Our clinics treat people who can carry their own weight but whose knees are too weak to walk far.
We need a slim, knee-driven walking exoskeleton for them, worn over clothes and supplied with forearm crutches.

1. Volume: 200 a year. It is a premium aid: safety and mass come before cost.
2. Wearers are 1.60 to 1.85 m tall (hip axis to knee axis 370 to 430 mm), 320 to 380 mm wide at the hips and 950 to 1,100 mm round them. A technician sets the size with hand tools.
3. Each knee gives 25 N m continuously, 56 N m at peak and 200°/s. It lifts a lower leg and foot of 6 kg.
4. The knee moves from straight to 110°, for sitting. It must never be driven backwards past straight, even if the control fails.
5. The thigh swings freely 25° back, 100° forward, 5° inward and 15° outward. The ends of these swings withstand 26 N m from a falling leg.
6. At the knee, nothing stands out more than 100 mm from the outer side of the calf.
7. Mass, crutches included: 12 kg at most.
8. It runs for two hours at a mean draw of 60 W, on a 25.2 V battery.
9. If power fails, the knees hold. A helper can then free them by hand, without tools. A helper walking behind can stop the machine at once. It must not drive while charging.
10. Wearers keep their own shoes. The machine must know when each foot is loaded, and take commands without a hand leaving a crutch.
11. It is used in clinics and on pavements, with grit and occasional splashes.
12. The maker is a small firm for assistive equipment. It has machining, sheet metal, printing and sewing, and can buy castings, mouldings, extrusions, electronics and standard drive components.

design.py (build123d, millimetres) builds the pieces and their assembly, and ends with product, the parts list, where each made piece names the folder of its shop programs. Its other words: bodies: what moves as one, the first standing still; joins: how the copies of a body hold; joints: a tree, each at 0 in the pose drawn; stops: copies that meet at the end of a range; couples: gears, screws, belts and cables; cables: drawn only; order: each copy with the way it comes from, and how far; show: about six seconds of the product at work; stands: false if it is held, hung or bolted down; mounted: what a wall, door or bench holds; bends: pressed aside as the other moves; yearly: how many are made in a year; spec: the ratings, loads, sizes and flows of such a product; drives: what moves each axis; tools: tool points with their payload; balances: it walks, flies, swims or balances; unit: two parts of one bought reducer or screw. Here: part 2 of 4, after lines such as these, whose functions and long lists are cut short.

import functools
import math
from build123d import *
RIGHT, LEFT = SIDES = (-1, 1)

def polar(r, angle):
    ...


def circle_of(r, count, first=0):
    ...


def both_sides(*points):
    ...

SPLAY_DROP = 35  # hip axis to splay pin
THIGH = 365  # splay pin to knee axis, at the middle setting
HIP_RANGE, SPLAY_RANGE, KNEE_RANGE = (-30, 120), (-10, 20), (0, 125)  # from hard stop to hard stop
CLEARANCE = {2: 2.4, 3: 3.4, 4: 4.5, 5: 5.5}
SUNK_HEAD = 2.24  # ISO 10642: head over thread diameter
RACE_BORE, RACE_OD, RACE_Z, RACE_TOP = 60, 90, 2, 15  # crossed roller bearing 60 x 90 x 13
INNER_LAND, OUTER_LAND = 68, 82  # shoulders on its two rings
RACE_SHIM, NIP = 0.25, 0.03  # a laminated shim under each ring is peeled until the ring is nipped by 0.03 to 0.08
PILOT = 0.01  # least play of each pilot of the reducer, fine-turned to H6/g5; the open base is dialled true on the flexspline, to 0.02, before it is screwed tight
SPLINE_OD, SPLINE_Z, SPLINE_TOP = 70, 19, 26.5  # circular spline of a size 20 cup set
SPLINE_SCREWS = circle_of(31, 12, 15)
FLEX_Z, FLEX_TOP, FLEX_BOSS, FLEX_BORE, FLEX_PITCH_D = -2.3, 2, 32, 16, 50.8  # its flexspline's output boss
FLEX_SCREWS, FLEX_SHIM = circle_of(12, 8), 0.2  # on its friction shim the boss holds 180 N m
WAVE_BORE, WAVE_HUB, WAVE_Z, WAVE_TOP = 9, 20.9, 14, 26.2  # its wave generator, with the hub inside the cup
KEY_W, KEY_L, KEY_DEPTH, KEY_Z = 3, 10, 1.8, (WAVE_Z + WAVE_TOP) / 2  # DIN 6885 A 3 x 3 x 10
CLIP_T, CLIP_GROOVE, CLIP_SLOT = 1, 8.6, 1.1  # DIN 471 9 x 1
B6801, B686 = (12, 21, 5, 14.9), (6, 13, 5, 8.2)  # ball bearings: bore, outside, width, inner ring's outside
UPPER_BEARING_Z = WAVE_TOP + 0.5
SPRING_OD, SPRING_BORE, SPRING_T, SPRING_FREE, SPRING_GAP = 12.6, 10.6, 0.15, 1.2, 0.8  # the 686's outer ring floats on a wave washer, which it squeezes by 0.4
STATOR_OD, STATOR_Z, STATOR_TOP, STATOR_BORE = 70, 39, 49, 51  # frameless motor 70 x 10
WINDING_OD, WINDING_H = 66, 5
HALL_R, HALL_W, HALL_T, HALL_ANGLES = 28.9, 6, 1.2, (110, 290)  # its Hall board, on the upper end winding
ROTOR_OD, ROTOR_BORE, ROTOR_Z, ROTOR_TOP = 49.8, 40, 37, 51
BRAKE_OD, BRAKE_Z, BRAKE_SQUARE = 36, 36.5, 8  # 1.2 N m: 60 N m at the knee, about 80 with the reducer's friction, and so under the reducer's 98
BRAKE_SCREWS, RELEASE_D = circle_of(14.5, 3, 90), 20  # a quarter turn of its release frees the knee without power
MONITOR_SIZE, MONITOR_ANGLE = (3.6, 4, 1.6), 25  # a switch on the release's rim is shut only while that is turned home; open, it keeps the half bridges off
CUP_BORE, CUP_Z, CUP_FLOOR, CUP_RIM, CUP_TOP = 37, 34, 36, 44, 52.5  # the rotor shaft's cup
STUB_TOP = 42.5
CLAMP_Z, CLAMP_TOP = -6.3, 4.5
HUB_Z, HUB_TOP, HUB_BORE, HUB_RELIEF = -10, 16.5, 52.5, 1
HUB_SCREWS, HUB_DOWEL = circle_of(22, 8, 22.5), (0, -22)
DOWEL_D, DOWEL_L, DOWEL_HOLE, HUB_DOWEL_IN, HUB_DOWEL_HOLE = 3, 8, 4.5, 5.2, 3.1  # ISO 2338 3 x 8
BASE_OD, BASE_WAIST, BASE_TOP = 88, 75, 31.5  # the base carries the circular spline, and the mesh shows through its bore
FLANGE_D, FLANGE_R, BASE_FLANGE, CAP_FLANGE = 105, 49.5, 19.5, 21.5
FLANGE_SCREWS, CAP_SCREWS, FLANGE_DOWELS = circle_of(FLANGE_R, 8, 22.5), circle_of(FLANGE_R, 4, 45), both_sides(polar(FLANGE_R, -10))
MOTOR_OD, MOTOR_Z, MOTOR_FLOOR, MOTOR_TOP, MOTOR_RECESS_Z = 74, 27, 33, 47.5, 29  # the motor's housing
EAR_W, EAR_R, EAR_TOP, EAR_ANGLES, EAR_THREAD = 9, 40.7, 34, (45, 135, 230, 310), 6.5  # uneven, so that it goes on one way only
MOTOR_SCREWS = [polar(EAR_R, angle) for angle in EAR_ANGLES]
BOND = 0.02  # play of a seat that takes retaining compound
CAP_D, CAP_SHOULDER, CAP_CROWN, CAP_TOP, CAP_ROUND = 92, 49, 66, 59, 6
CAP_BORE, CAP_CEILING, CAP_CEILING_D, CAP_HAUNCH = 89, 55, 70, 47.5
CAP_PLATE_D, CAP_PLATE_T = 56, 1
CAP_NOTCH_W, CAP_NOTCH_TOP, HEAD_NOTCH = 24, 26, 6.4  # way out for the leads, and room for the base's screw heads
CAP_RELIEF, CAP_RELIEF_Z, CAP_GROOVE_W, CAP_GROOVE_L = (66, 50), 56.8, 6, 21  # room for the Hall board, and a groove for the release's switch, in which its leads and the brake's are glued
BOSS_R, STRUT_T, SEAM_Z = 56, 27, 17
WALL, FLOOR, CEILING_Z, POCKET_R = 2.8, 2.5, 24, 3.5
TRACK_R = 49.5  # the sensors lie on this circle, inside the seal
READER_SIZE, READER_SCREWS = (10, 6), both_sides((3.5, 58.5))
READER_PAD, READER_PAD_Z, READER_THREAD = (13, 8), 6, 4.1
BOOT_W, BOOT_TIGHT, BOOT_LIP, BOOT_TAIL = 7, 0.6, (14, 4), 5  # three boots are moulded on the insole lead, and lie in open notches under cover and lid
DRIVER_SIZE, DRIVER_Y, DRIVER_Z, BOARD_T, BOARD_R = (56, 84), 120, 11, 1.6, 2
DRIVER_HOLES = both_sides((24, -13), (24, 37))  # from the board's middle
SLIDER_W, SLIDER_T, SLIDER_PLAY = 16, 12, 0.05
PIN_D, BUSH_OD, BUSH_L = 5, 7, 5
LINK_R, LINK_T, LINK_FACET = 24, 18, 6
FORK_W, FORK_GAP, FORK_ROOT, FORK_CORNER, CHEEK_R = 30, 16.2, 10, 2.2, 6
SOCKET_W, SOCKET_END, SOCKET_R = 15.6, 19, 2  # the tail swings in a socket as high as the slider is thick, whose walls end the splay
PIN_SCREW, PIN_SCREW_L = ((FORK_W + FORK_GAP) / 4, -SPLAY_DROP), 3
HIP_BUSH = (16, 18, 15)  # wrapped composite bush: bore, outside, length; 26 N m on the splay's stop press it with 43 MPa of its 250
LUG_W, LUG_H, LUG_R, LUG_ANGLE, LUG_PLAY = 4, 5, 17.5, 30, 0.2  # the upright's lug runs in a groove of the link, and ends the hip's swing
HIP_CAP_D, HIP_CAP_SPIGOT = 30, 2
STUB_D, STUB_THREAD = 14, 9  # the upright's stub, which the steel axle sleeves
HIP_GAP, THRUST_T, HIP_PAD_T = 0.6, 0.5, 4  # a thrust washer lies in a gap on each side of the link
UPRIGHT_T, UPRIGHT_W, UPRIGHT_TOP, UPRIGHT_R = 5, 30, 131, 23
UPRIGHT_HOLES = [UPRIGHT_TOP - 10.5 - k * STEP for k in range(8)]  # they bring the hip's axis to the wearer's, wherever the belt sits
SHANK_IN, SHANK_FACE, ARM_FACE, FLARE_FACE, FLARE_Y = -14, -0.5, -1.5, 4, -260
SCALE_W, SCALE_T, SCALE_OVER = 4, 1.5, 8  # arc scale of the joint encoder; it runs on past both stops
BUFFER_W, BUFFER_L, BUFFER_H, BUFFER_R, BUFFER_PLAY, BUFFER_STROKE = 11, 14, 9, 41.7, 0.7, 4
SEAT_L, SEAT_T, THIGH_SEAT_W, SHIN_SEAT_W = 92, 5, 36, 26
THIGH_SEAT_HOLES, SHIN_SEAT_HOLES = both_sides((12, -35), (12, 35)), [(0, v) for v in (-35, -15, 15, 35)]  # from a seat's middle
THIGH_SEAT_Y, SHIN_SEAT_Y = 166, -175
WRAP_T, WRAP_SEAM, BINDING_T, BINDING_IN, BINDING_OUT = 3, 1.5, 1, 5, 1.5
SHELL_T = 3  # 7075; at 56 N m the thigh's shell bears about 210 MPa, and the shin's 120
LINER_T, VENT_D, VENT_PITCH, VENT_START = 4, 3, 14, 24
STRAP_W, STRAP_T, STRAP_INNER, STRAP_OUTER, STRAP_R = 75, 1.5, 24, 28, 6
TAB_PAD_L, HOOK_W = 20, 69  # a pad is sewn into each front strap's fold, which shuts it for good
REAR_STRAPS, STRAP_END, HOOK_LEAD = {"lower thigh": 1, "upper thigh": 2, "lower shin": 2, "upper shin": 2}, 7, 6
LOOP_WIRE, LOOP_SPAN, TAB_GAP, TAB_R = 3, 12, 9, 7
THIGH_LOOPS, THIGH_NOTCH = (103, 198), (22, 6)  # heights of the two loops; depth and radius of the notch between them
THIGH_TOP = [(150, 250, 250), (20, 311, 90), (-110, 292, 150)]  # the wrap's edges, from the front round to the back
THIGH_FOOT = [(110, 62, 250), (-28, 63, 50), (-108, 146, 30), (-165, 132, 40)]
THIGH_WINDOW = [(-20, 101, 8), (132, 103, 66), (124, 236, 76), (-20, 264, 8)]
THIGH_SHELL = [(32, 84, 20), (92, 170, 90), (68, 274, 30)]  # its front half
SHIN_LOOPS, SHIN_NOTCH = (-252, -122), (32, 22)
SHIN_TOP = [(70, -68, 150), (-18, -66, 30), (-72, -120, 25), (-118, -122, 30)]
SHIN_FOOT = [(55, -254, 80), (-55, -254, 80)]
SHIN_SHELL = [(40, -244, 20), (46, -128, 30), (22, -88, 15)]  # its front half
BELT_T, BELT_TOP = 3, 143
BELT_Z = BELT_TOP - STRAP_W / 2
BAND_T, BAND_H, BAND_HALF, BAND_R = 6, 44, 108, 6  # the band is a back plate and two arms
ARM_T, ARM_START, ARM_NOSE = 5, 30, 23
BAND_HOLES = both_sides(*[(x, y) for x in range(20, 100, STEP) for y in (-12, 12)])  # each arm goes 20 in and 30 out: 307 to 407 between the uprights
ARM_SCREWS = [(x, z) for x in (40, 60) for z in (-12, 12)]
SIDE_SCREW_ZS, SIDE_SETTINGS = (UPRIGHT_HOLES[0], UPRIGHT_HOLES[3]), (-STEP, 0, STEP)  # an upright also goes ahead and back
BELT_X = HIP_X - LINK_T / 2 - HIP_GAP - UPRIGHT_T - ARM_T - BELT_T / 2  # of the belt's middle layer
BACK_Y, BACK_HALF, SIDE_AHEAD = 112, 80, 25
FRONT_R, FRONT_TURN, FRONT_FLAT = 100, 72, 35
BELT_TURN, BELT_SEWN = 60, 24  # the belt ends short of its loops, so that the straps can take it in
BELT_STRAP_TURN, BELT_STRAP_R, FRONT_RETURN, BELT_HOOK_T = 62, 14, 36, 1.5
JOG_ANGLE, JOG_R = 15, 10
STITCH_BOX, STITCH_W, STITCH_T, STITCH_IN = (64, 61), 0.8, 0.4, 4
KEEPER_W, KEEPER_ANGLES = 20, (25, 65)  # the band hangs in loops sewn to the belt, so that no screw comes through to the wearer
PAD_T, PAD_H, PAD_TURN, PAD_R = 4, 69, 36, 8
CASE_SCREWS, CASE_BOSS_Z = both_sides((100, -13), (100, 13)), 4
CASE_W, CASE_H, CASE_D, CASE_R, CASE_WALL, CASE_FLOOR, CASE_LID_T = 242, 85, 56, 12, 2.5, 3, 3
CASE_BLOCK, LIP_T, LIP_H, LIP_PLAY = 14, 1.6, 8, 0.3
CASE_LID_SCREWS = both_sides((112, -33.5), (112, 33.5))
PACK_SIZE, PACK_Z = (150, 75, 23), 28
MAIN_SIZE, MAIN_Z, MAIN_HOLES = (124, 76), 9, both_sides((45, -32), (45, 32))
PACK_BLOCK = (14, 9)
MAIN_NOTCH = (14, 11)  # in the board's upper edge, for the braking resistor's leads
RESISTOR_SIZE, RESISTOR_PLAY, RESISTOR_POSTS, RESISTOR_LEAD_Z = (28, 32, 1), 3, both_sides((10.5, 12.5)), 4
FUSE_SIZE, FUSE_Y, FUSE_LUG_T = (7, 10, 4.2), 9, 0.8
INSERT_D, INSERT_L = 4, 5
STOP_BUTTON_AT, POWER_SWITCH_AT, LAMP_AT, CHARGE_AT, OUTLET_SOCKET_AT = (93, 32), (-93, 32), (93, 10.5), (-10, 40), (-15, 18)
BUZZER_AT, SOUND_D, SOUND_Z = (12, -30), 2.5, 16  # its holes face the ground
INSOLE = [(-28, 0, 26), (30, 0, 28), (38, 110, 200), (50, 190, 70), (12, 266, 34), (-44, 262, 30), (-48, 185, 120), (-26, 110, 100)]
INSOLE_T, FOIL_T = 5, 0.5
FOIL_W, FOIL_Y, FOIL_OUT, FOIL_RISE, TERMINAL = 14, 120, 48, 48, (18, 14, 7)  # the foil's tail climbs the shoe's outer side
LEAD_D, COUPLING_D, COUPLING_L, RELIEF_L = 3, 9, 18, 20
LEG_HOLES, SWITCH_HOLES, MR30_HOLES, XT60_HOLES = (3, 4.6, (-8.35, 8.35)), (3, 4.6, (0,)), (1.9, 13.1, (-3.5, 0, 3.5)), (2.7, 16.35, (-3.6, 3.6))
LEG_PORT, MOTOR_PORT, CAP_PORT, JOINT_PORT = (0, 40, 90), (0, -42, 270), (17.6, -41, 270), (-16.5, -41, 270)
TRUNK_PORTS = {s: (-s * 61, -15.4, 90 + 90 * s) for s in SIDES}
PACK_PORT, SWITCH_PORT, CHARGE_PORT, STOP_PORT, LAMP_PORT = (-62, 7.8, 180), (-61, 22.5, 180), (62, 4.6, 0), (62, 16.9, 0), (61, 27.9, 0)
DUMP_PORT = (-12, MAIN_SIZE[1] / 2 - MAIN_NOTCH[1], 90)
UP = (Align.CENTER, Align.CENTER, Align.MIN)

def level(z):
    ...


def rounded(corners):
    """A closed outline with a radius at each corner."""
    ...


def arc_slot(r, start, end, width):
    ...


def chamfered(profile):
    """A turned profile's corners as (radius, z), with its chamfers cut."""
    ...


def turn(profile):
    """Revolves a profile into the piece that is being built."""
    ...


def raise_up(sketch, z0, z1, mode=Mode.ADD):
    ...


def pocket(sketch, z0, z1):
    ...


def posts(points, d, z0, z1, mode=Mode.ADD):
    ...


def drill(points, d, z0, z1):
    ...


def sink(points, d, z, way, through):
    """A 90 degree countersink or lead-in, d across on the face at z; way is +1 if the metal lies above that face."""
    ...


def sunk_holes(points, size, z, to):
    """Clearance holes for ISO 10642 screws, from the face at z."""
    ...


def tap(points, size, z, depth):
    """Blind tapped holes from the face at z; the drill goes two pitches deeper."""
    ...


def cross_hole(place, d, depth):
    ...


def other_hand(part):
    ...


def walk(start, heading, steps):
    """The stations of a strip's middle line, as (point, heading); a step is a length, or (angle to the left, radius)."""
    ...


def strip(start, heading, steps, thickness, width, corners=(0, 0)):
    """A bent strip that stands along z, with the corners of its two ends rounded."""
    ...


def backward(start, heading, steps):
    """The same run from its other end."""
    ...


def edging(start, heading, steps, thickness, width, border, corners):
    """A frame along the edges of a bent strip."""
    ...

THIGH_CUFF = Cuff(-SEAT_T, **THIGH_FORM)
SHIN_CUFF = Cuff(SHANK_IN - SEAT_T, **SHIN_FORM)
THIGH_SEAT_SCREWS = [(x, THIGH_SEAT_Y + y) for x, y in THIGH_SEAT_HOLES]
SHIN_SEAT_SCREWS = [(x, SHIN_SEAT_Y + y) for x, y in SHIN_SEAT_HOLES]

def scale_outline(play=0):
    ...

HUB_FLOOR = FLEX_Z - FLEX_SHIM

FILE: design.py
HUB_PROFILE = [(FLEX_BORE, HUB_Z, 0.3), (RACE_BORE - PILOT, HUB_Z, 0.6), (RACE_BORE - PILOT, RACE_TOP - NIP), (INNER_LAND, RACE_TOP - NIP), (INNER_LAND, HUB_TOP, 0.3),
               (HUB_BORE, HUB_TOP, 0.5), (HUB_BORE, HUB_FLOOR), (FLEX_BORE, HUB_FLOOR, 0.3)]
PILOT_BEARING_Z, UPPER_BEARING_TOP = CLAMP_TOP - B686[2], UPPER_BEARING_Z + B6801[2]
SPRING_Z = PILOT_BEARING_Z - SPRING_GAP
CLAMP_PROFILE = [(10.5, CLAMP_Z), (FLEX_BORE - PILOT, CLAMP_Z, 0.5), (FLEX_BORE - PILOT, FLEX_TOP), (FLEX_BOSS, FLEX_TOP, 0.3), (FLEX_BOSS, CLAMP_TOP, 0.3),
                 (B686[1] + PILOT, CLAMP_TOP, 0.5), (B686[1] + PILOT, SPRING_Z), (10.5, SPRING_Z)]
BASE_PROFILE = [(OUTER_LAND, RACE_TOP - NIP), (RACE_OD - PILOT, RACE_TOP - NIP, 0.3), (RACE_OD - PILOT, SEAM_Z), (FLANGE_D, SEAM_Z), (FLANGE_D, BASE_FLANGE),
                (CAP_BORE - 0.2, BASE_FLANGE), (CAP_BORE - 0.2, CAP_FLANGE - 0.5), (BASE_OD, CAP_FLANGE), (BASE_OD, BASE_TOP, 0.3), (HUB_BORE, BASE_TOP, 0.5),
                (HUB_BORE, SPLINE_TOP), (SPLINE_OD + PILOT, SPLINE_TOP), (SPLINE_OD + PILOT, SEAM_Z + 0.5, 0.5), (OUTER_LAND, SEAM_Z + 0.5)]
MOTOR_PROFILE = [(B6801[1] + BOND, MOTOR_Z, 0.3), (HUB_BORE - PILOT, MOTOR_Z, 0.5), (HUB_BORE - PILOT, BASE_TOP), (BASE_OD, BASE_TOP), (BASE_OD, EAR_TOP), (MOTOR_OD, EAR_TOP),
                 (MOTOR_OD, MOTOR_TOP, 0.3), (STATOR_OD + 0.05, MOTOR_TOP, 0.5), (STATOR_OD + 0.05, STATOR_Z), (WINDING_OD + 2, STATOR_Z), (WINDING_OD + 2, MOTOR_FLOOR),
                 (18, MOTOR_FLOOR), (18, UPPER_BEARING_TOP), (B6801[1] + BOND, UPPER_BEARING_TOP)]
SHAFT_PROFILE = [(0, PILOT_BEARING_Z - 0.5), (B686[0] + 0.005, PILOT_BEARING_Z - 0.5, 0.5), (B686[0] + 0.005, CLAMP_TOP), (8, CLAMP_TOP), (8, WAVE_Z - 2.8),
                 (WAVE_BORE - 0.01, WAVE_Z - 2.8, 0.25), (WAVE_BORE - 0.01, UPPER_BEARING_Z), (B6801[0] + 0.01, UPPER_BEARING_Z, 0.3), (B6801[0] + 0.01, UPPER_BEARING_TOP),
                 (14.5, UPPER_BEARING_TOP), (14.5, CUP_Z), (ROTOR_BORE - 0.03, CUP_Z, 0.5), (ROTOR_BORE - 0.03, ROTOR_TOP), (CUP_RIM, ROTOR_TOP),
                 (CUP_RIM, CUP_TOP, 0.3), (0, CUP_TOP)]
CAP_PROFILE = [(CAP_BORE, BASE_FLANGE, 0.4), (FLANGE_D, BASE_FLANGE), (FLANGE_D, CAP_FLANGE), (CAP_D, CAP_FLANGE), (CAP_D, CAP_SHOULDER), (CAP_CROWN, CAP_TOP),
               (0, CAP_TOP), (0, CAP_CEILING), (CAP_CEILING_D, CAP_CEILING), (CAP_BORE, CAP_HAUNCH)]


def ring_outline(outer, inner):
    with BuildSketch() as ring:
        Circle(outer / 2)
        Circle(inner / 2, mode=Mode.SUBTRACT)
    return ring.sketch


def hub_relief():
    """Room for the flexspline's diaphragm."""
    return ring_outline(HUB_BORE - 1, FLEX_BOSS)


def motor_recess():
    return ring_outline(HUB_BORE - 4, B6801[1] + 5)


def motor_ears():
    """Base and motor housing meet on four ears; the leads run down between them."""
    with BuildSketch() as ears:
        Circle(BASE_WAIST / 2)
        with Locations(*[Rot(0, 0, angle) for angle in EAR_ANGLES]):
            Rectangle(BASE_OD / 2 + 2, EAR_W, align=(Align.MIN, Align.CENTER))
        fillet([v for v in ears.vertices() if abs(math.hypot(v.X, v.Y) - BASE_WAIST / 2) < 0.01 and abs(v.Y) > 1], 5.2)
    return ears.sketch


def between_ears():
    with BuildSketch() as gaps:
        Circle(BASE_OD / 2 + 1)
        add(motor_ears(), mode=Mode.SUBTRACT)
    return gaps.sketch


def make_output_hub():
    with BuildPart() as hub:
        turn(HUB_PROFILE)
        pocket(hub_relief(), FLEX_Z - HUB_RELIEF, FLEX_Z)
        drill(FLEX_SCREWS, 3, HUB_Z, FLEX_Z)
        drill(HUB_SCREWS, 4, HUB_Z, FLEX_Z)
        drill([HUB_DOWEL], DOWEL_D, HUB_Z, HUB_Z + HUB_DOWEL_IN)
    return hub.part


def make_spline_clamp():
    with BuildPart() as clamp:
        turn(CLAMP_PROFILE)
        drill(FLEX_SCREWS, CLEARANCE[3], FLEX_TOP, CLAMP_TOP)
    return clamp.part


def make_motor_base():
    with BuildPart() as base:
        turn(BASE_PROFILE)
        pocket(between_ears(), CAP_FLANGE, BASE_TOP)
        drill(SPLINE_SCREWS, 3, SPLINE_TOP, BASE_TOP)
        tap(MOTOR_SCREWS, 3, BASE_TOP, -EAR_THREAD)
        drill(FLANGE_SCREWS + CAP_SCREWS, CLEARANCE[3], SEAM_Z, BASE_FLANGE)
        drill(FLANGE_DOWELS, DOWEL_D + 0.1, SEAM_Z, BASE_FLANGE)
    return base.part


def make_motor_housing():
    with BuildPart() as housing:
        turn(MOTOR_PROFILE)
        pocket(between_ears(), BASE_TOP, EAR_TOP)
        pocket(motor_recess(), MOTOR_RECESS_Z, MOTOR_FLOOR)
        drill(MOTOR_SCREWS, CLEARANCE[3], BASE_TOP, EAR_TOP)
    return housing.part


def brake_stub():
    with BuildSketch() as stub:
        RectangleRounded(BRAKE_SQUARE - 0.05, BRAKE_SQUARE - 0.05, 1)
    return stub.sketch


def keyway(tight=0.02):
    """P9: the key is pressed in."""
    with BuildSketch() as slot:
        SlotOverall(KEY_L, KEY_W - tight)
    return slot.sketch


KEY_PLACE = Location(Plane((0, WAVE_BORE / 2 - KEY_DEPTH, KEY_Z), (0, 0, 1), (0, 1, 0)))


def make_rotor_shaft():
    with BuildPart() as shaft:
        turn(SHAFT_PROFILE)
        pocket(ring_outline(WAVE_BORE + 1, CLIP_GROOVE), WAVE_Z - CLIP_SLOT, WAVE_Z)
        drill([(0, 0)], CUP_BORE, CUP_FLOOR, CUP_TOP)
        raise_up(brake_stub(), CUP_FLOOR, STUB_TOP)
        extrude(KEY_PLACE * keyway(), amount=KEY_W, mode=Mode.SUBTRACT)
    return shaft.part


def cap_section():
    with BuildSketch() as section:
        Polygon(*chamfered(CAP_PROFILE), align=None)
        fillet([v for v in section.vertices() if v.X > 0 and v.Y in (CAP_SHOULDER, CAP_TOP)], CAP_ROUND)
    return section.sketch


MONITOR_AT = polar((RELEASE_D + MONITOR_SIZE[0]) / 2, MONITOR_ANGLE)


def cap_relief():
    with BuildSketch() as relief:
        add(ring_outline(*CAP_RELIEF))
        with Locations((MONITOR_AT[0], MONITOR_AT[1] + CAP_GROOVE_L / 2)):
            SlotCenterToCenter(CAP_GROOVE_L, CAP_GROOVE_W, rotation=90)
    return relief.sketch


def head_notches():
    with BuildSketch() as notches:
        with PolarLocations(FLANGE_R + 3, len(FLANGE_SCREWS), 22.5):
            SlotCenterToCenter(6, HEAD_NOTCH)
    return notches.sketch


def make_knee_cap():
    with BuildPart() as cap:
        revolve(Plane.XZ * cap_section(), Axis.Z)
        drill([(0, 0)], CAP_PLATE_D, CAP_TOP - CAP_PLATE_T, CAP_TOP)
        drill([(0, 0)], RELEASE_D + 0.2, CAP_CEILING, CAP_TOP)
        pocket(cap_relief(), CAP_CEILING, CAP_RELIEF_Z)
        sunk_holes(BRAKE_SCREWS, 3, CAP_TOP - CAP_PLATE_T, CAP_CEILING)
        pocket(head_notches(), BASE_FLANGE, CAP_FLANGE)
        drill(CAP_SCREWS, CLEARANCE[3], BASE_FLANGE, CAP_FLANGE)
        drill(FLANGE_DOWELS, DOWEL_D + 0.1, BASE_FLANGE, CAP_FLANGE)
        with Locations((0, FLANGE_D / 2, BASE_FLANGE)):
            Box(CAP_NOTCH_W, 26, CAP_NOTCH_TOP - BASE_FLANGE, align=UP, mode=Mode.SUBTRACT)
    return cap.part


def make_cap_plate():
    with BuildPart() as plate:
        raise_up(ring_outline(CAP_PLATE_D - 0.4, RELEASE_D + 0.6), 0, CAP_PLATE_T)
    return plate.part


# ======== Hip
UPRIGHT_FACE = -LINK_T / 2 - HIP_GAP
UPRIGHT_BACK = UPRIGHT_FACE - UPRIGHT_T
HIP_BUSH_TOP = HIP_BUSH[2] - LINK_T / 2
AXLE_END = HIP_BUSH_TOP + HIP_GAP
STUB_END = AXLE_END - HIP_CAP_SPIGOT - 0.2
HIP_SWING, LUG_TURN = HIP_RANGE[1] - HIP_RANGE[0], -sum(HIP_RANGE) / 2
AXLE_PROFILE = [(STUB_D + BOND, UPRIGHT_FACE, 0.3), (HIP_BUSH[0] - 0.03, UPRIGHT_FACE), (HIP_BUSH[0] - 0.03, AXLE_END, 0.3), (STUB_D + BOND, AXLE_END)]
HIP_CAP_PROFILE = [(0, AXLE_END - HIP_CAP_SPIGOT), (STUB_D - 0.02, AXLE_END - HIP_CAP_SPIGOT, 0.4), (STUB_D - 0.02, AXLE_END), (HIP_CAP_D - 0.4, AXLE_END),
                   (HIP_CAP_D - 0.4, LINK_T / 2, 0.3), (0, LINK_T / 2)]


def link_outline():
    foot, side = -SPLAY_DROP - CHEEK_R, polar(LINK_R, -22)
    waist = side[1] - (side[0] - FORK_W / 2) / math.tan(math.radians(22))
    with BuildSketch() as outline:
        with BuildLine():
            FilletPolyline(side, (FORK_W / 2, waist), (FORK_W / 2, foot - 10), (-FORK_W / 2, foot - 10), (-FORK_W / 2, waist), (-side[0], side[1]), radius=[12, LINK_FACET + 1, LINK_FACET + 1, 12])
            ThreePointArc((-side[0], side[1]), (0, LINK_R), side)
        make_face()
    return outline.sketch


def cheek_outline():
    """Seen along the splay pin, as (y, z): the link narrows to a round nose."""
    nose = (-SPLAY_DROP + polar(CHEEK_R, 105)[0], polar(CHEEK_R, 105)[1])
    shoulder = nose[0] + (LINK_T / 2 - nose[1]) / math.tan(math.radians(15))
    with BuildSketch() as outline:
        with BuildLine():
            Polyline(nose, (shoulder, LINK_T / 2), (LINK_R + 1, LINK_T / 2), (LINK_R + 1, -LINK_T / 2), (shoulder, -LINK_T / 2), (nose[0], -nose[1]))
            ThreePointArc((nose[0], -nose[1]), (-SPLAY_DROP - CHEEK_R, 0), nose)
        make_face()
    return outline.sketch


def fork_gap():
    with BuildSketch() as gap:
        with Locations((0, FORK_ROOT - SPLAY_DROP)):
            RectangleRounded(FORK_GAP, SPLAY_DROP, FORK_CORNER, align=(Align.CENTER, Align.MAX))
    return gap.sketch


def tail_socket():
    """Seen from the fork, as (x, z)."""
    with BuildSketch() as socket:
        RectangleRounded(SOCKET_W, SLIDER_T, SOCKET_R)
    return socket.sketch


def hip_groove():
    """The groove in which the upright's lug runs, with play beside it and none at its ends."""
    half = (HIP_SWING + LUG_ANGLE) / 2 - math.degrees(LUG_PLAY / LUG_R)
    return arc_slot(LUG_R, 90 - half, 90 + half, LUG_W + 2 * LUG_PLAY)


def lug_outline(turned=LUG_TURN, play=0):
    return arc_slot(LUG_R, 90 + turned - LUG_ANGLE / 2, 90 + turned + LUG_ANGLE / 2, LUG_W + 2 * play)


def make_hip_link():
    with BuildPart() as link:
        raise_up(link_outline(), -LINK_T / 2, LINK_T / 2)
        chamfer(link.faces().sort_by(Axis.Z)[-1].edges(), LINK_FACET)
        extrude(Plane.YZ * cheek_outline(), amount=LINK_R + 1, both=True, mode=Mode.INTERSECT)
        pocket(fork_gap(), -LINK_T / 2, LINK_T / 2)
        extrude(Plane.XZ.offset(SPLAY_DROP - SOCKET_END) * tail_socket(), amount=SOCKET_END, mode=Mode.SUBTRACT)
        cross_hole(Location((-LINK_R, -SPLAY_DROP, 0), (0, 90, 0)), PIN_D, 2 * LINK_R)  # H7
        drill([PIN_SCREW], 3, -LINK_T / 2, 0)
        drill([(0, 0)], HIP_BUSH[1], -LINK_T / 2, HIP_BUSH_TOP)  # H7
        drill([(0, 0)], HIP_CAP_D, HIP_BUSH_TOP, LINK_T / 2)
        sink([(0, 0)], HIP_BUSH[1] + 1, HIP_BUSH_TOP, -1, HIP_BUSH[1])
        pocket(hip_groove(), -LINK_T / 2, -LINK_T / 2 + LUG_H)
    return link.part


def upright_outline():
    with BuildSketch() as outline:
        Circle(UPRIGHT_R)
        Rectangle(UPRIGHT_W, UPRIGHT_TOP, align=(Align.CENTER, Align.MIN))
        fillet([v for v in outline.vertices() if v.Y > 1], 8)
    return outline.sketch


@functools.cache
def make_hip_upright_left():
    with BuildPart() as upright:
        raise_up(upright_outline(), UPRIGHT_BACK, UPRIGHT_FACE)
        posts([(0, 0)], STUB_D, UPRIGHT_FACE, STUB_END)
        chamfer(upright.faces().sort_by(Axis.Z)[-1].edges(), 0.5)
        tap([(0, 0)], 5, STUB_END, -STUB_THREAD)
        raise_up(lug_outline(), UPRIGHT_FACE, UPRIGHT_FACE + LUG_H)
        drill([(0, y) for y in UPRIGHT_HOLES], CLEARANCE[5], UPRIGHT_BACK, UPRIGHT_FACE)
    return upright.part


def make_hip_upright_right():
    return other_hand(make_hip_upright_left())


def make_thrust_washer():
    """The lug keeps it from turning."""
    with BuildPart() as washer:
        raise_up(ring_outline(2 * UPRIGHT_R, HIP_BUSH[0] + 0.4), 0, THRUST_T)
        pocket(lug_outline(0, 0.25), 0, THRUST_T)
    return washer.part


def make_hip_washer():
    with BuildPart() as washer:
        raise_up(ring_outline(HIP_CAP_D - 1, HIP_BUSH[0] + 0.4), 0, THRUST_T)
    return washer.part


def make_hip_axle():
    with BuildPart() as axle:
        turn(AXLE_PROFILE)
    return axle.part


def make_hip_cap():
    with BuildPart() as cap:
        turn(HIP_CAP_PROFILE)
        sunk_holes([(0, 0)], 5, LINK_T / 2, AXLE_END - HIP_CAP_SPIGOT)
    return cap.part


# ======== Waist
BACK_R = BELT_X - BACK_HALF
SIDE_FLAT = BACK_Y - BACK_R + SIDE_AHEAD
FOLD = (LOOP_WIRE + STRAP_T) / 2  # a strap's fold round a loop's bar


def round_the_back(out, *front):
    """A layer that lies so far outside the belt's middle, from its right end round the back to its left: start, heading and steps."""
    half = [(-90, BACK_R + out), *front]
    end, heading = walk((BACK_HALF, BACK_Y + out), 0, half)[-1]
    return (-end.X, end.Y), -heading, [*half[::-1], 2 * BACK_HALF, *half]


BELT_PATH = round_the_back(0, SIDE_FLAT, (-BELT_TURN, FRONT_R), 4)
PAD_PATH = round_the_back(-(BELT_T + PAD_T) / 2, SIDE_FLAT, (-PAD_TURN, FRONT_R - (BELT_T + PAD_T) / 2), 10)
ARM_PATH = ((ARM_START, BACK_Y + (BELT_T + ARM_T) / 2), 0, [BACK_HALF - ARM_START, (-90, BACK_R + (BELT_T + ARM_T) / 2), BACK_Y - BACK_R + ARM_NOSE])
BELT_END, BELT_HEADING = walk(*round_the_back(0, SIDE_FLAT, (-FRONT_TURN, FRONT_R), FRONT_FLAT))[-1]


def from_loop(out, *steps):
    """A run back along the belt from a strap's fold, so far outside the belt's middle."""
    return tuple(BELT_END + Vector(polar(out, BELT_HEADING + 90)))[:2], BELT_HEADING + 180, list(steps)


def belt_tail(out, short=0):
    return [FRONT_FLAT - short, (BELT_STRAP_TURN, FRONT_R + out), BELT_STRAP_R + 2 - short]


TAIL_OUT = FOLD + BELT_HOOK_T  # of a belt strap's long end, which lies on its hook tape
OUTER_BAR, INNER_BAR = (Vector(from_loop(BELT_HOOK_T)[0]) + Vector(polar(k * LOOP_SPAN, BELT_HEADING)) for k in (0, 1))
JOG_RISE = (BELT_HOOK_T - 2 * (JOG_R - polar(JOG_R, JOG_ANGLE)[0])) / math.sin(math.radians(JOG_ANGLE))  # its short end steps in, to lie inside the belt
JOG_RUN = 2 * polar(JOG_R, JOG_ANGLE)[1] + polar(JOG_RISE, JOG_ANGLE)[0]
*BELT_ROOT, BELT_ROOT_STEPS = backward(*from_loop(BELT_HOOK_T - FOLD, FRONT_FLAT - JOG_RUN - 4, (JOG_ANGLE, JOG_R), JOG_RISE, (-JOG_ANGLE, JOG_R), 4, (BELT_SEWN, FRONT_R - FOLD), 4))
BELT_STRAP_PATH = (*BELT_ROOT, [*BELT_ROOT_STEPS, (180, FOLD), *belt_tail(TAIL_OUT)])
BELT_FRONT_PATH = ((FRONT_RETURN - INNER_BAR.X, INNER_BAR.Y + FOLD), 180, [FRONT_RETURN, (180, FOLD), 2 * INNER_BAR.X, (180, FOLD), FRONT_RETURN])
KEEPER_RISE = (ARM_T - FOLD) / math.sin(math.radians(60))
KEEPER_HALF = [(STRAP_W - BAND_H - KEEPER_RISE) / 2 - 2 * polar(FOLD, 60)[1], (60, FOLD), KEEPER_RISE, (-60, FOLD)]
KEEPER_PATH = ((-STRAP_W / 2, STRAP_T / 2), 0, [*KEEPER_HALF, BAND_H, *KEEPER_HALF[::-1]])
ARM_SUNK = [Location((x, BACK_Y + BELT_T / 2, z), (-90, 0, 0)) for x, z in ARM_SCREWS]
ARM_TAPPED = [Location((BELT_X + BELT_T / 2 + ARM_T, y, z - BELT_Z), (0, -90, 0)) for y in SIDE_SETTINGS for z in SIDE_SCREW_ZS]


def make_belt():
    return strip(*BELT_PATH, BELT_T, STRAP_W)


def band_outline():
    with BuildSketch() as outline:
        RectangleRounded(2 * BAND_HALF, BAND_H, BAND_R)
    return outline.sketch


def make_pelvic_band():
    with BuildPart() as band:
        raise_up(band_outline(), 0, BAND_T)
        drill(BAND_HOLES, 5, 0, BAND_T)
        drill(CASE_SCREWS, 4, 0, BAND_T)
        drill([(0, 0)], 3, 0, BAND_T)
    return band.part


def make_band_arm():
    with BuildPart() as arm:
        add(strip(*ARM_PATH, ARM_T, BAND_H, (BAND_R, BAND_R)))
        for place in ARM_SUNK:
            cross_hole(place, CLEARANCE[5], ARM_T)
            with Locations(place):
                Cone(5 * SUNK_HEAD / 2, CLEARANCE[5] / 2, (5 * SUNK_HEAD - CLEARANCE[5]) / 2, align=UP, mode=Mode.SUBTRACT)
        for place in ARM_TAPPED:
            cross_hole(place, 5, ARM_T)
    return arm.part


def make_waist_pad():
    return strip(*PAD_PATH, PAD_T, PAD_H, (PAD_R, PAD_R))


def make_belt_keeper():
    return strip(*KEEPER_PATH, STRAP_T, KEEPER_W)


def make_belt_strap():
    return strip(*BELT_STRAP_PATH, STRAP_T, STRAP_W, (0, BELT_STRAP_R))


def make_belt_hook_tape():
    """It lies under a strap's long end, on the belt's pile or, when let out, on the strap's own."""
    out, bare = (BELT_T + BELT_HOOK_T) / 2, FRONT_TURN - BELT_TURN
    start, heading = walk(*from_loop(out, FRONT_FLAT, (bare, FRONT_R + out)))[-1]
    return strip((start.X, start.Y), heading, [(BELT_STRAP_TURN - bare, FRONT_R + out), BELT_STRAP_R - 1], BELT_HOOK_T, HOOK_W, (0, BELT_STRAP_R - 3))


def make_strap_stitching():
    out = TAIL_OUT + (STRAP_T + STITCH_T) / 2
    start, heading = walk(*from_loop(out, STITCH_IN))[-1]
    return edging((start.X, start.Y), heading, belt_tail(out, STITCH_IN), STITCH_T, STRAP_W - 2 * STITCH_IN, STITCH_W, (0, BELT_STRAP_R - STITCH_IN))


def make_belt_front():
    return strip(*BELT_FRONT_PATH, STRAP_T, STRAP_W)


def make_front_stitching():
    """The box that shuts both returns of the belt's front, through their pad."""
    with BuildPart() as box:
        with BuildSketch(Plane.XZ):
            Rectangle(*STITCH_BOX)
            offset(amount=-STITCH_W, mode=Mode.SUBTRACT)
        extrude(amount=STITCH_T)
    return box.part

def make_case():
    length, width, _ = PACK_SIZE
    with BuildPart() as case:
        with BuildSketch():
            RectangleRounded(CASE_W, CASE_H, CASE_R)
        extrude(amount=CASE_D)
        chamfer(case.faces().sort_by(Axis.Z)[0].edges(), 1)
        with BuildSketch(level(CASE_FLOOR)):
            RectangleRounded(CASE_W - 2 * CASE_WALL, CASE_H - 2 * CASE_WALL, CASE_R - CASE_WALL)
            with GridLocations(CASE_W, CASE_H, 2, 2):  # blocks for the lid's screws
                RectangleRounded(2 * CASE_BLOCK, 2 * CASE_BLOCK, 5, mode=Mode.SUBTRACT)
        extrude(amount=CASE_D, mode=Mode.SUBTRACT)
        with BuildSketch(level(CASE_FLOOR)):  # four blocks carry the pack
            with GridLocations(length - 8, CASE_H - 2 - PACK_BLOCK[1], 2, 2):
                Rectangle(*PACK_BLOCK)
        extrude(amount=PACK_Z + 12 - CASE_FLOOR)
        with Locations((0, 0, PACK_Z)):
            Box(length + 0.6, width + 0.6, CASE_D, align=UP, mode=Mode.SUBTRACT)
        with BuildSketch():
            RectangleRounded(*[size + 2 * RESISTOR_PLAY for size in RESISTOR_SIZE[:2]], RESISTOR_PLAY)
        extrude(amount=CASE_FLOOR, mode=Mode.SUBTRACT)
        drill(CASE_LID_SCREWS, INSERT_D, CASE_D, CASE_D - INSERT_L - 2)
        posts(MAIN_HOLES, 8.5, CASE_FLOOR, MAIN_Z)
        drill(MAIN_HOLES, INSERT_D, MAIN_Z, MAIN_Z - INSERT_L - 1.5)
        posts(CASE_SCREWS, 13, CASE_FLOOR, CASE_BOSS_Z)
        drill(CASE_SCREWS, CLEARANCE[4], 0, CASE_BOSS_Z)
        for place, d in PANEL_HOLES:
            cross_hole(place * Pos(0, 0, -CASE_WALL - 0.1), d, CASE_WALL + 1)
    return case.part


STOP_BUTTON_PLACE, POWER_SWITCH_PLACE, LAMP_PLACE = (Location((x, CASE_H / 2, z), (-90, 0, 0)) for x, z in (STOP_BUTTON_AT, POWER_SWITCH_AT, LAMP_AT))
CHARGE_PLACE = Location((CASE_W / 2, *CHARGE_AT), (0, 90, 0))
TRUNK_PLACES = {s: Location((-s * CASE_W / 2, *OUTLET_SOCKET_AT), (0, -s * 90, 0)) for s in SIDES}
SOUND_PLACES = [Location((BUZZER_AT[0] + k * 2 * SOUND_D, -CASE_H / 2, SOUND_Z), (90, 0, 0)) for k in range(-2, 3)]
PANEL_HOLES = [(STOP_BUTTON_PLACE, 16.2), (POWER_SWITCH_PLACE, 20.2), (LAMP_PLACE, 8.2), (CHARGE_PLACE, 12.2), *[(p, 15.2) for p in TRUNK_PLACES.values()], *[(p, SOUND_D) for p in SOUND_PLACES]]


def make_case_lid():
    with BuildPart() as lid:
        with BuildSketch():
            RectangleRounded(CASE_W, CASE_H, CASE_R)
        extrude(amount=CASE_LID_T)
        chamfer(lid.faces().sort_by(Axis.Z)[-1].edges(), 1.5)
        with BuildSketch():  # lips that stiffen it, and locate it between the walls and the blocks
            with GridLocations(0, CASE_H - 2 * (CASE_WALL + LIP_PLAY) - LIP_T, 1, 2):
                Rectangle(CASE_W - 2 * (CASE_BLOCK + LIP_PLAY), LIP_T)
        extrude(amount=-LIP_H)
        sunk_holes(CASE_LID_SCREWS, 3, CASE_LID_T, 0)
    return lid.part


def main_outline():
    with BuildSketch() as outline:
        Rectangle(*MAIN_SIZE)
        with Locations(DUMP_PORT[:2]):
            Rectangle(*MAIN_NOTCH, align=(Align.CENTER, Align.MIN), mode=Mode.SUBTRACT)
        fillet(outline.vertices(), BOARD_R)
    return outline.sketch


def driver_outline():
    with BuildSketch() as outline:
        RectangleRounded(*DRIVER_SIZE, BOARD_R)
    return outline.sketch


def circuit_board(outline, holes, sockets):
    with BuildPart() as board:
        raise_up(outline, 0, BOARD_T)
        drill(holes, 3.2, 0, BOARD_T)
        for (x, y, facing), (d, behind, places) in sockets:
            with Locations(Location((x, y), facing)):
                drill([(-behind, across) for across in places], d, 0, BOARD_T)
    return board.part


def make_main_board():
    return circuit_board(main_outline(), MAIN_HOLES, [*[(port, LEG_HOLES) for port in TRUNK_PORTS.values()], (PACK_PORT, XT60_HOLES), (SWITCH_PORT, SWITCH_HOLES)])


def make_driver_board():
    return circuit_board(driver_outline(), DRIVER_HOLES, [(LEG_PORT, LEG_HOLES), (MOTOR_PORT, MR30_HOLES)])


# ======== Cuffs
def binding_pattern(outline, inside=BINDING_IN, outside=BINDING_OUT):
    with BuildSketch() as band:
        add(outline)
        offset(amount=outside)
        with BuildSketch(mode=Mode.SUBTRACT):
            add(outline)
            offset(amount=-inside)
    return band.sketch


def thigh_outline():
    return THIGH_CUFF.pattern(THIGH_TOP, THIGH_FOOT, THIGH_LOOPS, THIGH_NOTCH)


def shin_outline():
    return SHIN_CUFF.pattern(SHIN_TOP, SHIN_FOOT, SHIN_LOOPS, SHIN_NOTCH)


def thigh_wrap_pattern():
    with BuildSketch() as pattern:
        add(thigh_outline())
        add(rounded(THIGH_WINDOW), mode=Mode.SUBTRACT)
        with Locations((0, THIGH_SEAT_Y)):
            Rectangle(WRAP_SEAM, THIGH, align=(Align.CENTER, Align.MIN), mode=Mode.SUBTRACT)
    return pattern.sketch


def shin_wrap_pattern():
    with BuildSketch() as pattern:
        add(shin_outline())
        with Locations((0, SHIN_SEAT_Y)):
            RectangleRounded(SHIN_SEAT_W + 2, SEAT_L + 2, 5, mode=Mode.SUBTRACT)
    return pattern.sketch


def shell_pattern(half):
    return rounded([*half, *[(-u, v, r) for u, v, r in half[::-1]]])


def vents():
    """Staggered holes where the window bares the shell, on both sides of the seat: one shell serves either leg."""
    shell, low, high = shell_pattern(THIGH_SHELL).face(), THIGH_WINDOW[0][1], THIGH_WINDOW[-1][1] - VENT_PITCH
    grid = [(VENT_START + k * VENT_PITCH, v + k % 2 * VENT_PITCH / 2) for k in range(5) for v in range(low, high, VENT_PITCH)]
    return [(u, v, VENT_D) for u, v in both_sides(*[(u, v) for u, v in grid if shell.is_inside((u + 7, v))])]


WRAP, BINDING = (0, WRAP_T), (-BINDING_T, WRAP_T + BINDING_T)
PLATE, LINER = (-SHELL_T, 0), (-SHELL_T - LINER_T, -SHELL_T)
THIGH_SHELL_Z, SHIN_SHELL_Z = -SEAT_T - SHELL_T, SHANK_IN - SEAT_T - SHELL_T  # their screws' heads lie flush here, under a whole liner


def binding(cuff, band, wrap, layer=BINDING):
    """Tape folded over a wrap's edge."""
    with BuildPart() as tape:
        add(cuff.layer(band, *layer))
        add(wrap, mode=Mode.SUBTRACT)
    return tape.part


@functools.cache
def make_thigh_wrap_left():
    return THIGH_CUFF.layer(thigh_wrap_pattern(), *WRAP)


def make_thigh_wrap_right():
    return other_hand(make_thigh_wrap_left())


@functools.cache
def make_thigh_binding_left():
    return binding(THIGH_CUFF, binding_pattern(thigh_outline()), make_thigh_wrap_left())


def make_thigh_binding_right():
    return other_hand(make_thigh_binding_left())


@functools.cache
def make_window_binding_left():
    return binding(THIGH_CUFF, binding_pattern(rounded(THIGH_WINDOW), BINDING_OUT, BINDING_IN), make_thigh_wrap_left(), (WRAP[0], BINDING[1]))


def make_window_binding_right():
    return other_hand(make_window_binding_left())


def make_thigh_shell():
    with BuildPart() as shell:
        add(THIGH_CUFF.layer(shell_pattern(THIGH_SHELL), *PLATE, vents()))
        sunk_holes(THIGH_SEAT_SCREWS, 4, THIGH_SHELL_Z, -SEAT_T)
    return shell.part


def make_thigh_liner():
    return THIGH_CUFF.layer(shell_pattern(THIGH_SHELL), *LINER)


@functools.cache
def make_shin_wrap_left():
    return SHIN_CUFF.layer(shin_wrap_pattern(), *WRAP)


def make_shin_wrap_right():
    return other_hand(make_shin_wrap_left())


@functools.cache
def make_shin_binding_left():
    return binding(SHIN_CUFF, binding_pattern(shin_outline()), make_shin_wrap_left())


def make_shin_binding_right():
    return other_hand(make_shin_binding_left())


def make_shin_shell():
    with BuildPart() as shell:
        add(SHIN_CUFF.layer(shell_pattern(SHIN_SHELL), *PLATE))
        sunk_holes(SHIN_SEAT_SCREWS, 4, SHIN_SHELL_Z, SHANK_IN - SEAT_T)
    return shell.part


def make_shin_liner():
    return SHIN_CUFF.layer(shell_pattern(SHIN_SHELL), *LINER)


def seat(width, holes, window):
    with BuildPart() as piece:
        with BuildSketch():
            RectangleRounded(width, SEAT_L, 4)
            RectangleRounded(*window, 3, mode=Mode.SUBTRACT)
        extrude(amount=SEAT_T)
        drill(holes, 5, 0, SEAT_T)
    return piece.part


def make_thigh_seat():
    return seat(THIGH_SEAT_W, THIGH_SEAT_HOLES, (THIGH_SEAT_W - 12, 54))


def make_cuff_seat():
    return seat(SHIN_SEAT_W, SHIN_SEAT_HOLES, (SHIN_SEAT_W - 12, 14))


CUFF_STRAP_PATH = ((STRAP_INNER, FOLD), 180, [STRAP_INNER, (180, FOLD), STRAP_OUTER])


def make_cuff_strap():
    return strip(*CUFF_STRAP_PATH, STRAP_T, STRAP_W, (0, STRAP_R))


def make_strap_binding():
    half = STRAP_W / 2 - 0.5
    with BuildPart() as binding:
        raise_up(binding_pattern(rounded([(0, -half, 5), (STRAP_OUTER, -half, STRAP_R), (STRAP_OUTER, half, STRAP_R), (0, half, 5)]), 4, 1), 0, BINDING_T)
    return binding.part


LOOP_OUT = BINDING[1] + STRAP_T / 2 + FOLD  # of a loop's middle, from the wrap's inner face
CLOSURES = dict(zip(REAR_STRAPS, [(cuff, y) for cuff, ys in ((THIGH_CUFF, THIGH_LOOPS), (SHIN_CUFF, SHIN_LOOPS)) for y in ys]))


def round_the_leg(kind, out):
    """The run of a rear strap's layer from the loop's bar round the back of its cuff, so far outside the bar."""
    cuff, height = CLOSURES[kind]
    steps = [step for flat, angle in cuff.behind(height, REAR_STRAPS[kind]) for step in (flat, (angle, cuff.radius + LOOP_OUT + out))]
    return (0, -out), 0, [steps[0] - LOOP_SPAN / 2, *steps[1:], STRAP_END]


def rear_strap_path(kind):
    start, heading, root = backward(*round_the_leg(kind, -FOLD))
    return start, heading, [*root, (180, FOLD), *round_the_leg(kind, FOLD)[2]]


def rear_strap(kind):
    return strip(*rear_strap_path(kind), STRAP_T, STRAP_W, (0, STRAP_R))


def make_lower_thigh_strap():
    return rear_strap("lower thigh")


def make_upper_thigh_strap():
    return rear_strap("upper thigh")


def make_lower_shin_strap():
    return rear_strap("lower shin")


def make_upper_shin_strap():
    return rear_strap("upper shin")


def rear_binding(kind):
    return edging(*round_the_leg(kind, FOLD + (STRAP_T + BINDING_T) / 2), BINDING_T, STRAP_W + 1, 5, (0, STRAP_R))


def hook_tape(kind):
    start, heading, steps = round_the_leg(kind, 0)
    at, heading = walk(start, heading, [*steps[:-3], steps[-3] - HOOK_LEAD])[-1]
    return strip((at.X, at.Y), heading, [HOOK_LEAD, steps[-2], STRAP_END - 2], LOOP_WIRE, HOOK_W)


# ======== Bought pieces
@functools.cache
def make_insole_right():
    with BuildPart() as insole:
        raise_up(rounded(INSOLE), -INSOLE_T / 2, INSOLE_T / 2)
        add(strip((0, 0), 0, [FOIL_OUT - 6, (90, 6), FOIL_RISE - 6], FOIL_T, FOIL_W).moved(Location((0, FOIL_Y, 0), (90, 0, 0))))
    return insole.part


def make_insole_terminal():
    """The lead is potted in it."""
    with BuildPart() as terminal:
        Box(*TERMINAL)
        Cylinder(LEAD_D / 2, TERMINAL[0], rotation=(0, 90, 0), mode=Mode.SUBTRACT)
    return terminal.part


def make_insole_left():
    return other_hand(make_insole_right())


def make_insert():
    with BuildPart() as insert:
        turn([(3, -INSERT_L), (INSERT_D, -INSERT_L), (INSERT_D, 0), (3, 0)])
    return insert.part


def ring(bore, outer, width, edge=0):
    corner = (edge,) if edge else ()
    with BuildPart() as piece:
        turn([(bore, 0), (outer, 0, *corner), (outer, width, *corner), (bore, width)])
    return piece.part


def dowel(d, length):
    return ring(0, d, length, d / 10)


def screw(standard, d, length):
    """Socket screws: ISO 4762 cap head, ISO 7380 button head, ISO 10642 countersunk head."""
    shank = [(0, -length), (d, -length, 0.12 * d)]
    with BuildPart() as piece:
        if standard == 4762:
            top, head = d, {2: 3.8, 3: 5.5}[d]
            turn([*shank, (d, 0), (head, 0), (head, top, d / 10), (0, top)])
        elif standard == 7380:
            top, head = 0.55 * d, 1.9 * d
            turn([*shank, (d, 0), (head, 0), (head, 0.15 * top), (0.85 * head, 0.55 * top), (0.5 * head, top), (0, top)])
        else:
            top = 0
            turn([*shank, (d, (d - SUNK_HEAD * d) / 2), (SUNK_HEAD * d, 0), (0, 0)])
        with BuildSketch(level(top)):
            RegularPolygon((0.8 if standard == 4762 else 0.62) * d / 2, 6, major_radius=False)
        extrude(amount=-0.4 * d, mode=Mode.SUBTRACT)
    return piece.part


def hex_nut(bore, flats, height):
    with BuildPart() as nut:
        with BuildSketch():
            RegularPolygon(flats / 2, 6, major_radius=False)
            Circle(bore / 2, mode=Mode.SUBTRACT)
        extrude(amount=height)
    return nut.part


def inner_ring(bearing):
    return ring(bearing[0], bearing[3], bearing[2])


def outer_ring(bearing):
    return ring(bearing[3] + 0.5, bearing[1], bearing[2], 0.3)


def make_stator():
    with BuildPart() as stack:
        turn([(STATOR_BORE, STATOR_Z), (STATOR_OD, STATOR_Z), (STATOR_OD, STATOR_TOP), (STATOR_BORE, STATOR_TOP)])
        with Locations((0, 0, STATOR_Z)), PolarLocations(STATOR_BORE / 2, 18):  # slot mouths
            Box(2.4, 1.2, STATOR_TOP - STATOR_Z, align=UP, mode=Mode.SUBTRACT)
    return stack.part


def make_windings():
    inner = STATOR_BORE + 2.6
    with BuildPart() as coils:
        for face, end in ((STATOR_Z, STATOR_Z - WINDING_H), (STATOR_TOP, STATOR_TOP + WINDING_H)):
            turn([(inner, face), (WINDING_OD, face), (WINDING_OD, end, 1.5), (inner, end, 1.5)])
            with Locations((0, 0, end)), PolarLocations((inner + WINDING_OD) / 4, 18):  # between the coils
                Box(9, 1, 1.5 * WINDING_H, mode=Mode.SUBTRACT)
    return coils.part


def make_hall_board():
    with BuildPart() as board:
        raise_up(arc_slot(HALL_R, HALL_ANGLES[0] + 6, HALL_ANGLES[1] - 6, HALL_W), STATOR_TOP + WINDING_H, STATOR_TOP + WINDING_H + HALL_T)
    return board.part


def make_motor_rotor():
    with BuildPart() as rotor:
        turn([(ROTOR_BORE, ROTOR_Z), (ROTOR_OD, ROTOR_Z), (ROTOR_OD, ROTOR_TOP), (ROTOR_BORE, ROTOR_TOP)])
        with Locations((0, 0, ROTOR_Z)), PolarLocations(ROTOR_OD / 2, 20):  # between the magnets
            Box(5.4, 0.5, ROTOR_TOP - ROTOR_Z, align=UP, mode=Mode.SUBTRACT)
    return rotor.part


def make_circular_spline():
    with BuildPart() as spline:
        turn([(FLEX_PITCH_D + 0.1, SPLINE_Z), (SPLINE_OD, SPLINE_Z, 0.7), (SPLINE_OD, SPLINE_TOP, 0.7), (FLEX_PITCH_D + 0.1, SPLINE_TOP)])
        drill(SPLINE_SCREWS, 3.5, SPLINE_Z, SPLINE_TOP)
    return spline.part


def make_flexspline():
    teeth, wall, bore = FLEX_PITCH_D - 0.4, FLEX_PITCH_D - 1, FLEX_PITCH_D - 2.2
    with BuildPart() as cup:
        turn([(FLEX_BORE, FLEX_Z), (FLEX_BOSS, FLEX_Z), (FLEX_BOSS, FLEX_Z + 0.3), (wall, FLEX_Z + 0.3, 2.1), (wall, SPLINE_Z - 0.6), (teeth, SPLINE_Z), (teeth, SPLINE_TOP),
              (bore, SPLINE_TOP), (bore, FLEX_Z + 0.9, 1.8), (FLEX_BOSS, FLEX_Z + 0.9), (FLEX_BOSS, FLEX_TOP), (FLEX_BORE, FLEX_TOP)])
        drill(FLEX_SCREWS, 3.5, FLEX_Z, FLEX_TOP)
    return cup.part


def make_wave_generator():
    race, balls = FLEX_PITCH_D - 2.5, 41.6
    with BuildPart() as plug:
        turn([(WAVE_BORE, WAVE_Z), (WAVE_HUB, WAVE_Z), (WAVE_HUB, SPLINE_Z), (race, SPLINE_Z), (race, WAVE_TOP), (WAVE_BORE, WAVE_TOP)])
        pocket(ring_outline(balls + 2.8, balls - 2.8), WAVE_TOP - 3.5, WAVE_TOP)
        posts(circle_of(balls / 2, 23), 3.5, WAVE_TOP - 3.5, WAVE_TOP - 1.5)
        with Locations((0, WAVE_BORE / 2, WAVE_Z)):
            Box(KEY_W, 2.8, WAVE_TOP - WAVE_Z, align=UP, mode=Mode.SUBTRACT)
    return plug.part


def make_wave_washer():
    """Three waves, pressed down to the height at which they sit."""
    middle, width, rise = (SPRING_OD + SPRING_BORE) / 4, (SPRING_OD - SPRING_BORE) / 2, SPRING_GAP - SPRING_T
    with BuildPart() as washer:
        for first in (0, 180):
            for k, share in enumerate([0, 0, 1, 1, 0, 0, 1, 1, 0, 0, 1, 1, 0][first // 30:][:7]):
                angle = first + 30 * k
                with BuildSketch(Plane((*polar(middle, angle), SPRING_T / 2 + share * rise), (*polar(1, angle), 0), (*polar(1, angle + 90), 0))):
                    Rectangle(width, SPRING_T)
            loft(ruled=True)
    return washer.part


def roller_ring(outer):
    pitch, roller, middle = 74.2, 3.5, (RACE_Z + RACE_TOP) / 2
    gap, seat = (pitch + 0.5, RACE_OD) if outer else (pitch - 0.5, RACE_BORE)
    with BuildPart() as piece:
        turn([(seat, RACE_Z, 0.6), (gap, RACE_Z), (gap, middle - roller), (gap + 2 * roller, middle), (gap, middle + roller), (gap, RACE_TOP), (seat, RACE_TOP, 0.6)])
    return piece.part


BRAKE_DISC_ZS = [BRAKE_Z + 1.2 + k * 1.7 for k in range(3)]


def make_brake():
    with BuildPart() as brake:
        turn([(13, BRAKE_Z), (BRAKE_OD, BRAKE_Z, 0.3), (BRAKE_OD, CAP_CEILING, 0.3), (0, CAP_CEILING), (0, STUB_TOP + 0.5), (13, STUB_TOP + 0.5)])
        for z in BRAKE_DISC_ZS:
            drill([(0, 0)], BRAKE_OD - 4, z - 0.1, z + 0.9)
        drill(BRAKE_SCREWS, 3, CAP_CEILING, CAP_CEILING - 6)
    return brake.part


def make_brake_disc():
    with BuildPart() as disc:
        posts([(0, 0)], 12.5, BRAKE_Z, STUB_TOP)
        for z in BRAKE_DISC_ZS:
            posts([(0, 0)], BRAKE_OD - 5, z, z + 0.8)
        with Locations((0, 0, BRAKE_Z)):
            Box(BRAKE_SQUARE, BRAKE_SQUARE, STUB_TOP - BRAKE_Z, align=UP, mode=Mode.SUBTRACT)
    return disc.part


def make_brake_release():
    """A flush knob, with a bar between two finger hollows."""
    with BuildPart() as knob:
        posts([(0, 0)], RELEASE_D, CAP_CEILING, CAP_TOP)
        with BuildSketch(level(CAP_TOP)):
            Circle(RELEASE_D / 2 - 1)
            Rectangle(3, RELEASE_D, mode=Mode.SUBTRACT)
        extrude(amount=-3, mode=Mode.SUBTRACT)
    return knob.part


def block(x, y, z):
    with BuildPart() as piece:
        Box(x, y, z, align=UP)
    return piece.part


def make_key():
    with BuildPart() as key:
        raise_up(keyway(0), 0, KEY_W)
    return key.part


def make_circlip():
    with BuildPart() as clip:
        with BuildSketch():
            with Locations((0, 0.4)):
                Circle(CLIP_GROOVE / 2 + 1.3)
            with Locations(*both_sides((1.9, -CLIP_GROOVE / 2 - 1.3))):
                Circle(1.5)
                Circle(0.6, mode=Mode.SUBTRACT)
            Circle(CLIP_GROOVE / 2, mode=Mode.SUBTRACT)
            Rectangle(1, CLIP_GROOVE, align=(Align.CENTER, Align.MAX), mode=Mode.SUBTRACT)
        extrude(amount=CLIP_T)
    return clip.part


def make_knee_buffer():
    with BuildPart() as buffer:
        with BuildSketch():
            RectangleRounded(BUFFER_W, BUFFER_L, 1.5)
        extrude(amount=BUFFER_H / 2, both=True)
    return buffer.part


def make_arc_scale():
    with BuildPart() as scale:
        raise_up(scale_outline(), SHANK_FACE - SCALE_T, SHANK_FACE)
    return scale.part


def make_joint_reader():
    with BuildPart() as reader:
        with BuildSketch(level(0.2)), Locations((0, TRACK_R)):
            RectangleRounded(READER_SIZE[0] - 0.4, READER_SIZE[1] - 0.4, 2)
        extrude(amount=READER_PAD_Z - 0.2)
        with BuildSketch(level(READER_PAD_Z)), Locations((0, TRACK_R - READER_SIZE[1] / 2 + 0.2)):
            RectangleRounded(READER_PAD[0] - 1, 15, 1, align=(Align.CENTER, Align.MIN))
        extrude(amount=BOARD_T)
        drill(READER_SCREWS, 2.2, READER_PAD_Z, READER_PAD_Z + BOARD_T)
    return reader.part


def make_boot():
    """Moulded on the lead, it takes a pull on it. It stands in the wall along +z, with a lip on each side and its tail outside."""
    neck = BOOT_W + BOOT_TIGHT
    with BuildPart() as boot:
        turn([(0, 0), (BOOT_W, 0), (LEAD_D + 1.5, -BOOT_TAIL), (0, -BOOT_TAIL)])
        Box(BOOT_W + 3, BOOT_W + 3, 1.2, align=(Align.CENTER, Align.CENTER, Align.MAX))
        Box(neck, neck, WALL, align=UP)
        with BuildSketch(Plane.YZ), Locations((0, WALL)):
            RectangleRounded(*BOOT_LIP, 1.9, align=(Align.CENTER, Align.MIN))
        extrude(amount=neck / 2, both=True)
        drill([(0, 0)], LEAD_D, -BOOT_TAIL, WALL + BOOT_LIP[1])
    return boot.part


def make_braking_resistor():
    with BuildPart() as resistor:
        Box(*RESISTOR_SIZE, align=UP)
        with Locations(*RESISTOR_POSTS):
            Box(2.5, 3, RESISTOR_LEAD_Z + 1, align=UP)
        drill([(0, 0)], 3.2, 0, RESISTOR_SIZE[2])
    return resistor.part


def make_thermal_fuse():
    with BuildPart() as fuse:
        with BuildSketch(), Locations((0, FUSE_Y / 2)):
            SlotCenterToCenter(FUSE_Y, FUSE_SIZE[0], rotation=90)
        extrude(amount=FUSE_LUG_T)
        with Locations((0, FUSE_Y)):
            Box(*FUSE_SIZE, align=UP)
        drill([(0, 0)], 3.2, 0, FUSE_LUG_T)
    return fuse.part


def make_friction_shim():
    with BuildPart() as shim:
        raise_up(ring_outline(FLEX_BOSS, FLEX_BORE + 0.2), HUB_FLOOR, FLEX_Z)
        drill(FLEX_SCREWS, 3.5, HUB_FLOOR, FLEX_Z)
    return shim.part


def set_screw(d, length):
    with BuildPart() as piece:
        turn([(0, -length), (d, -length, 0.12 * d), (d, 0), (0, 0)])
        with BuildSketch():
            RegularPolygon(d / 4, 6, major_radius=False)
        extrude(amount=-0.4 * d, mode=Mode.SUBTRACT)
    return piece.part


def make_bend_relief():
    with BuildPart() as relief:
        turn([(LEAD_D, COUPLING_L / 2), (COUPLING_D - 1, COUPLING_L / 2), (COUPLING_D - 1, COUPLING_L / 2 + 6), (LEAD_D + 1.5, COUPLING_L / 2 + RELIEF_L), (LEAD_D, COUPLING_L / 2 + RELIEF_L)])
    return relief.part


GROMMET_OUT, GROMMET_TAIL = 6.5, 28
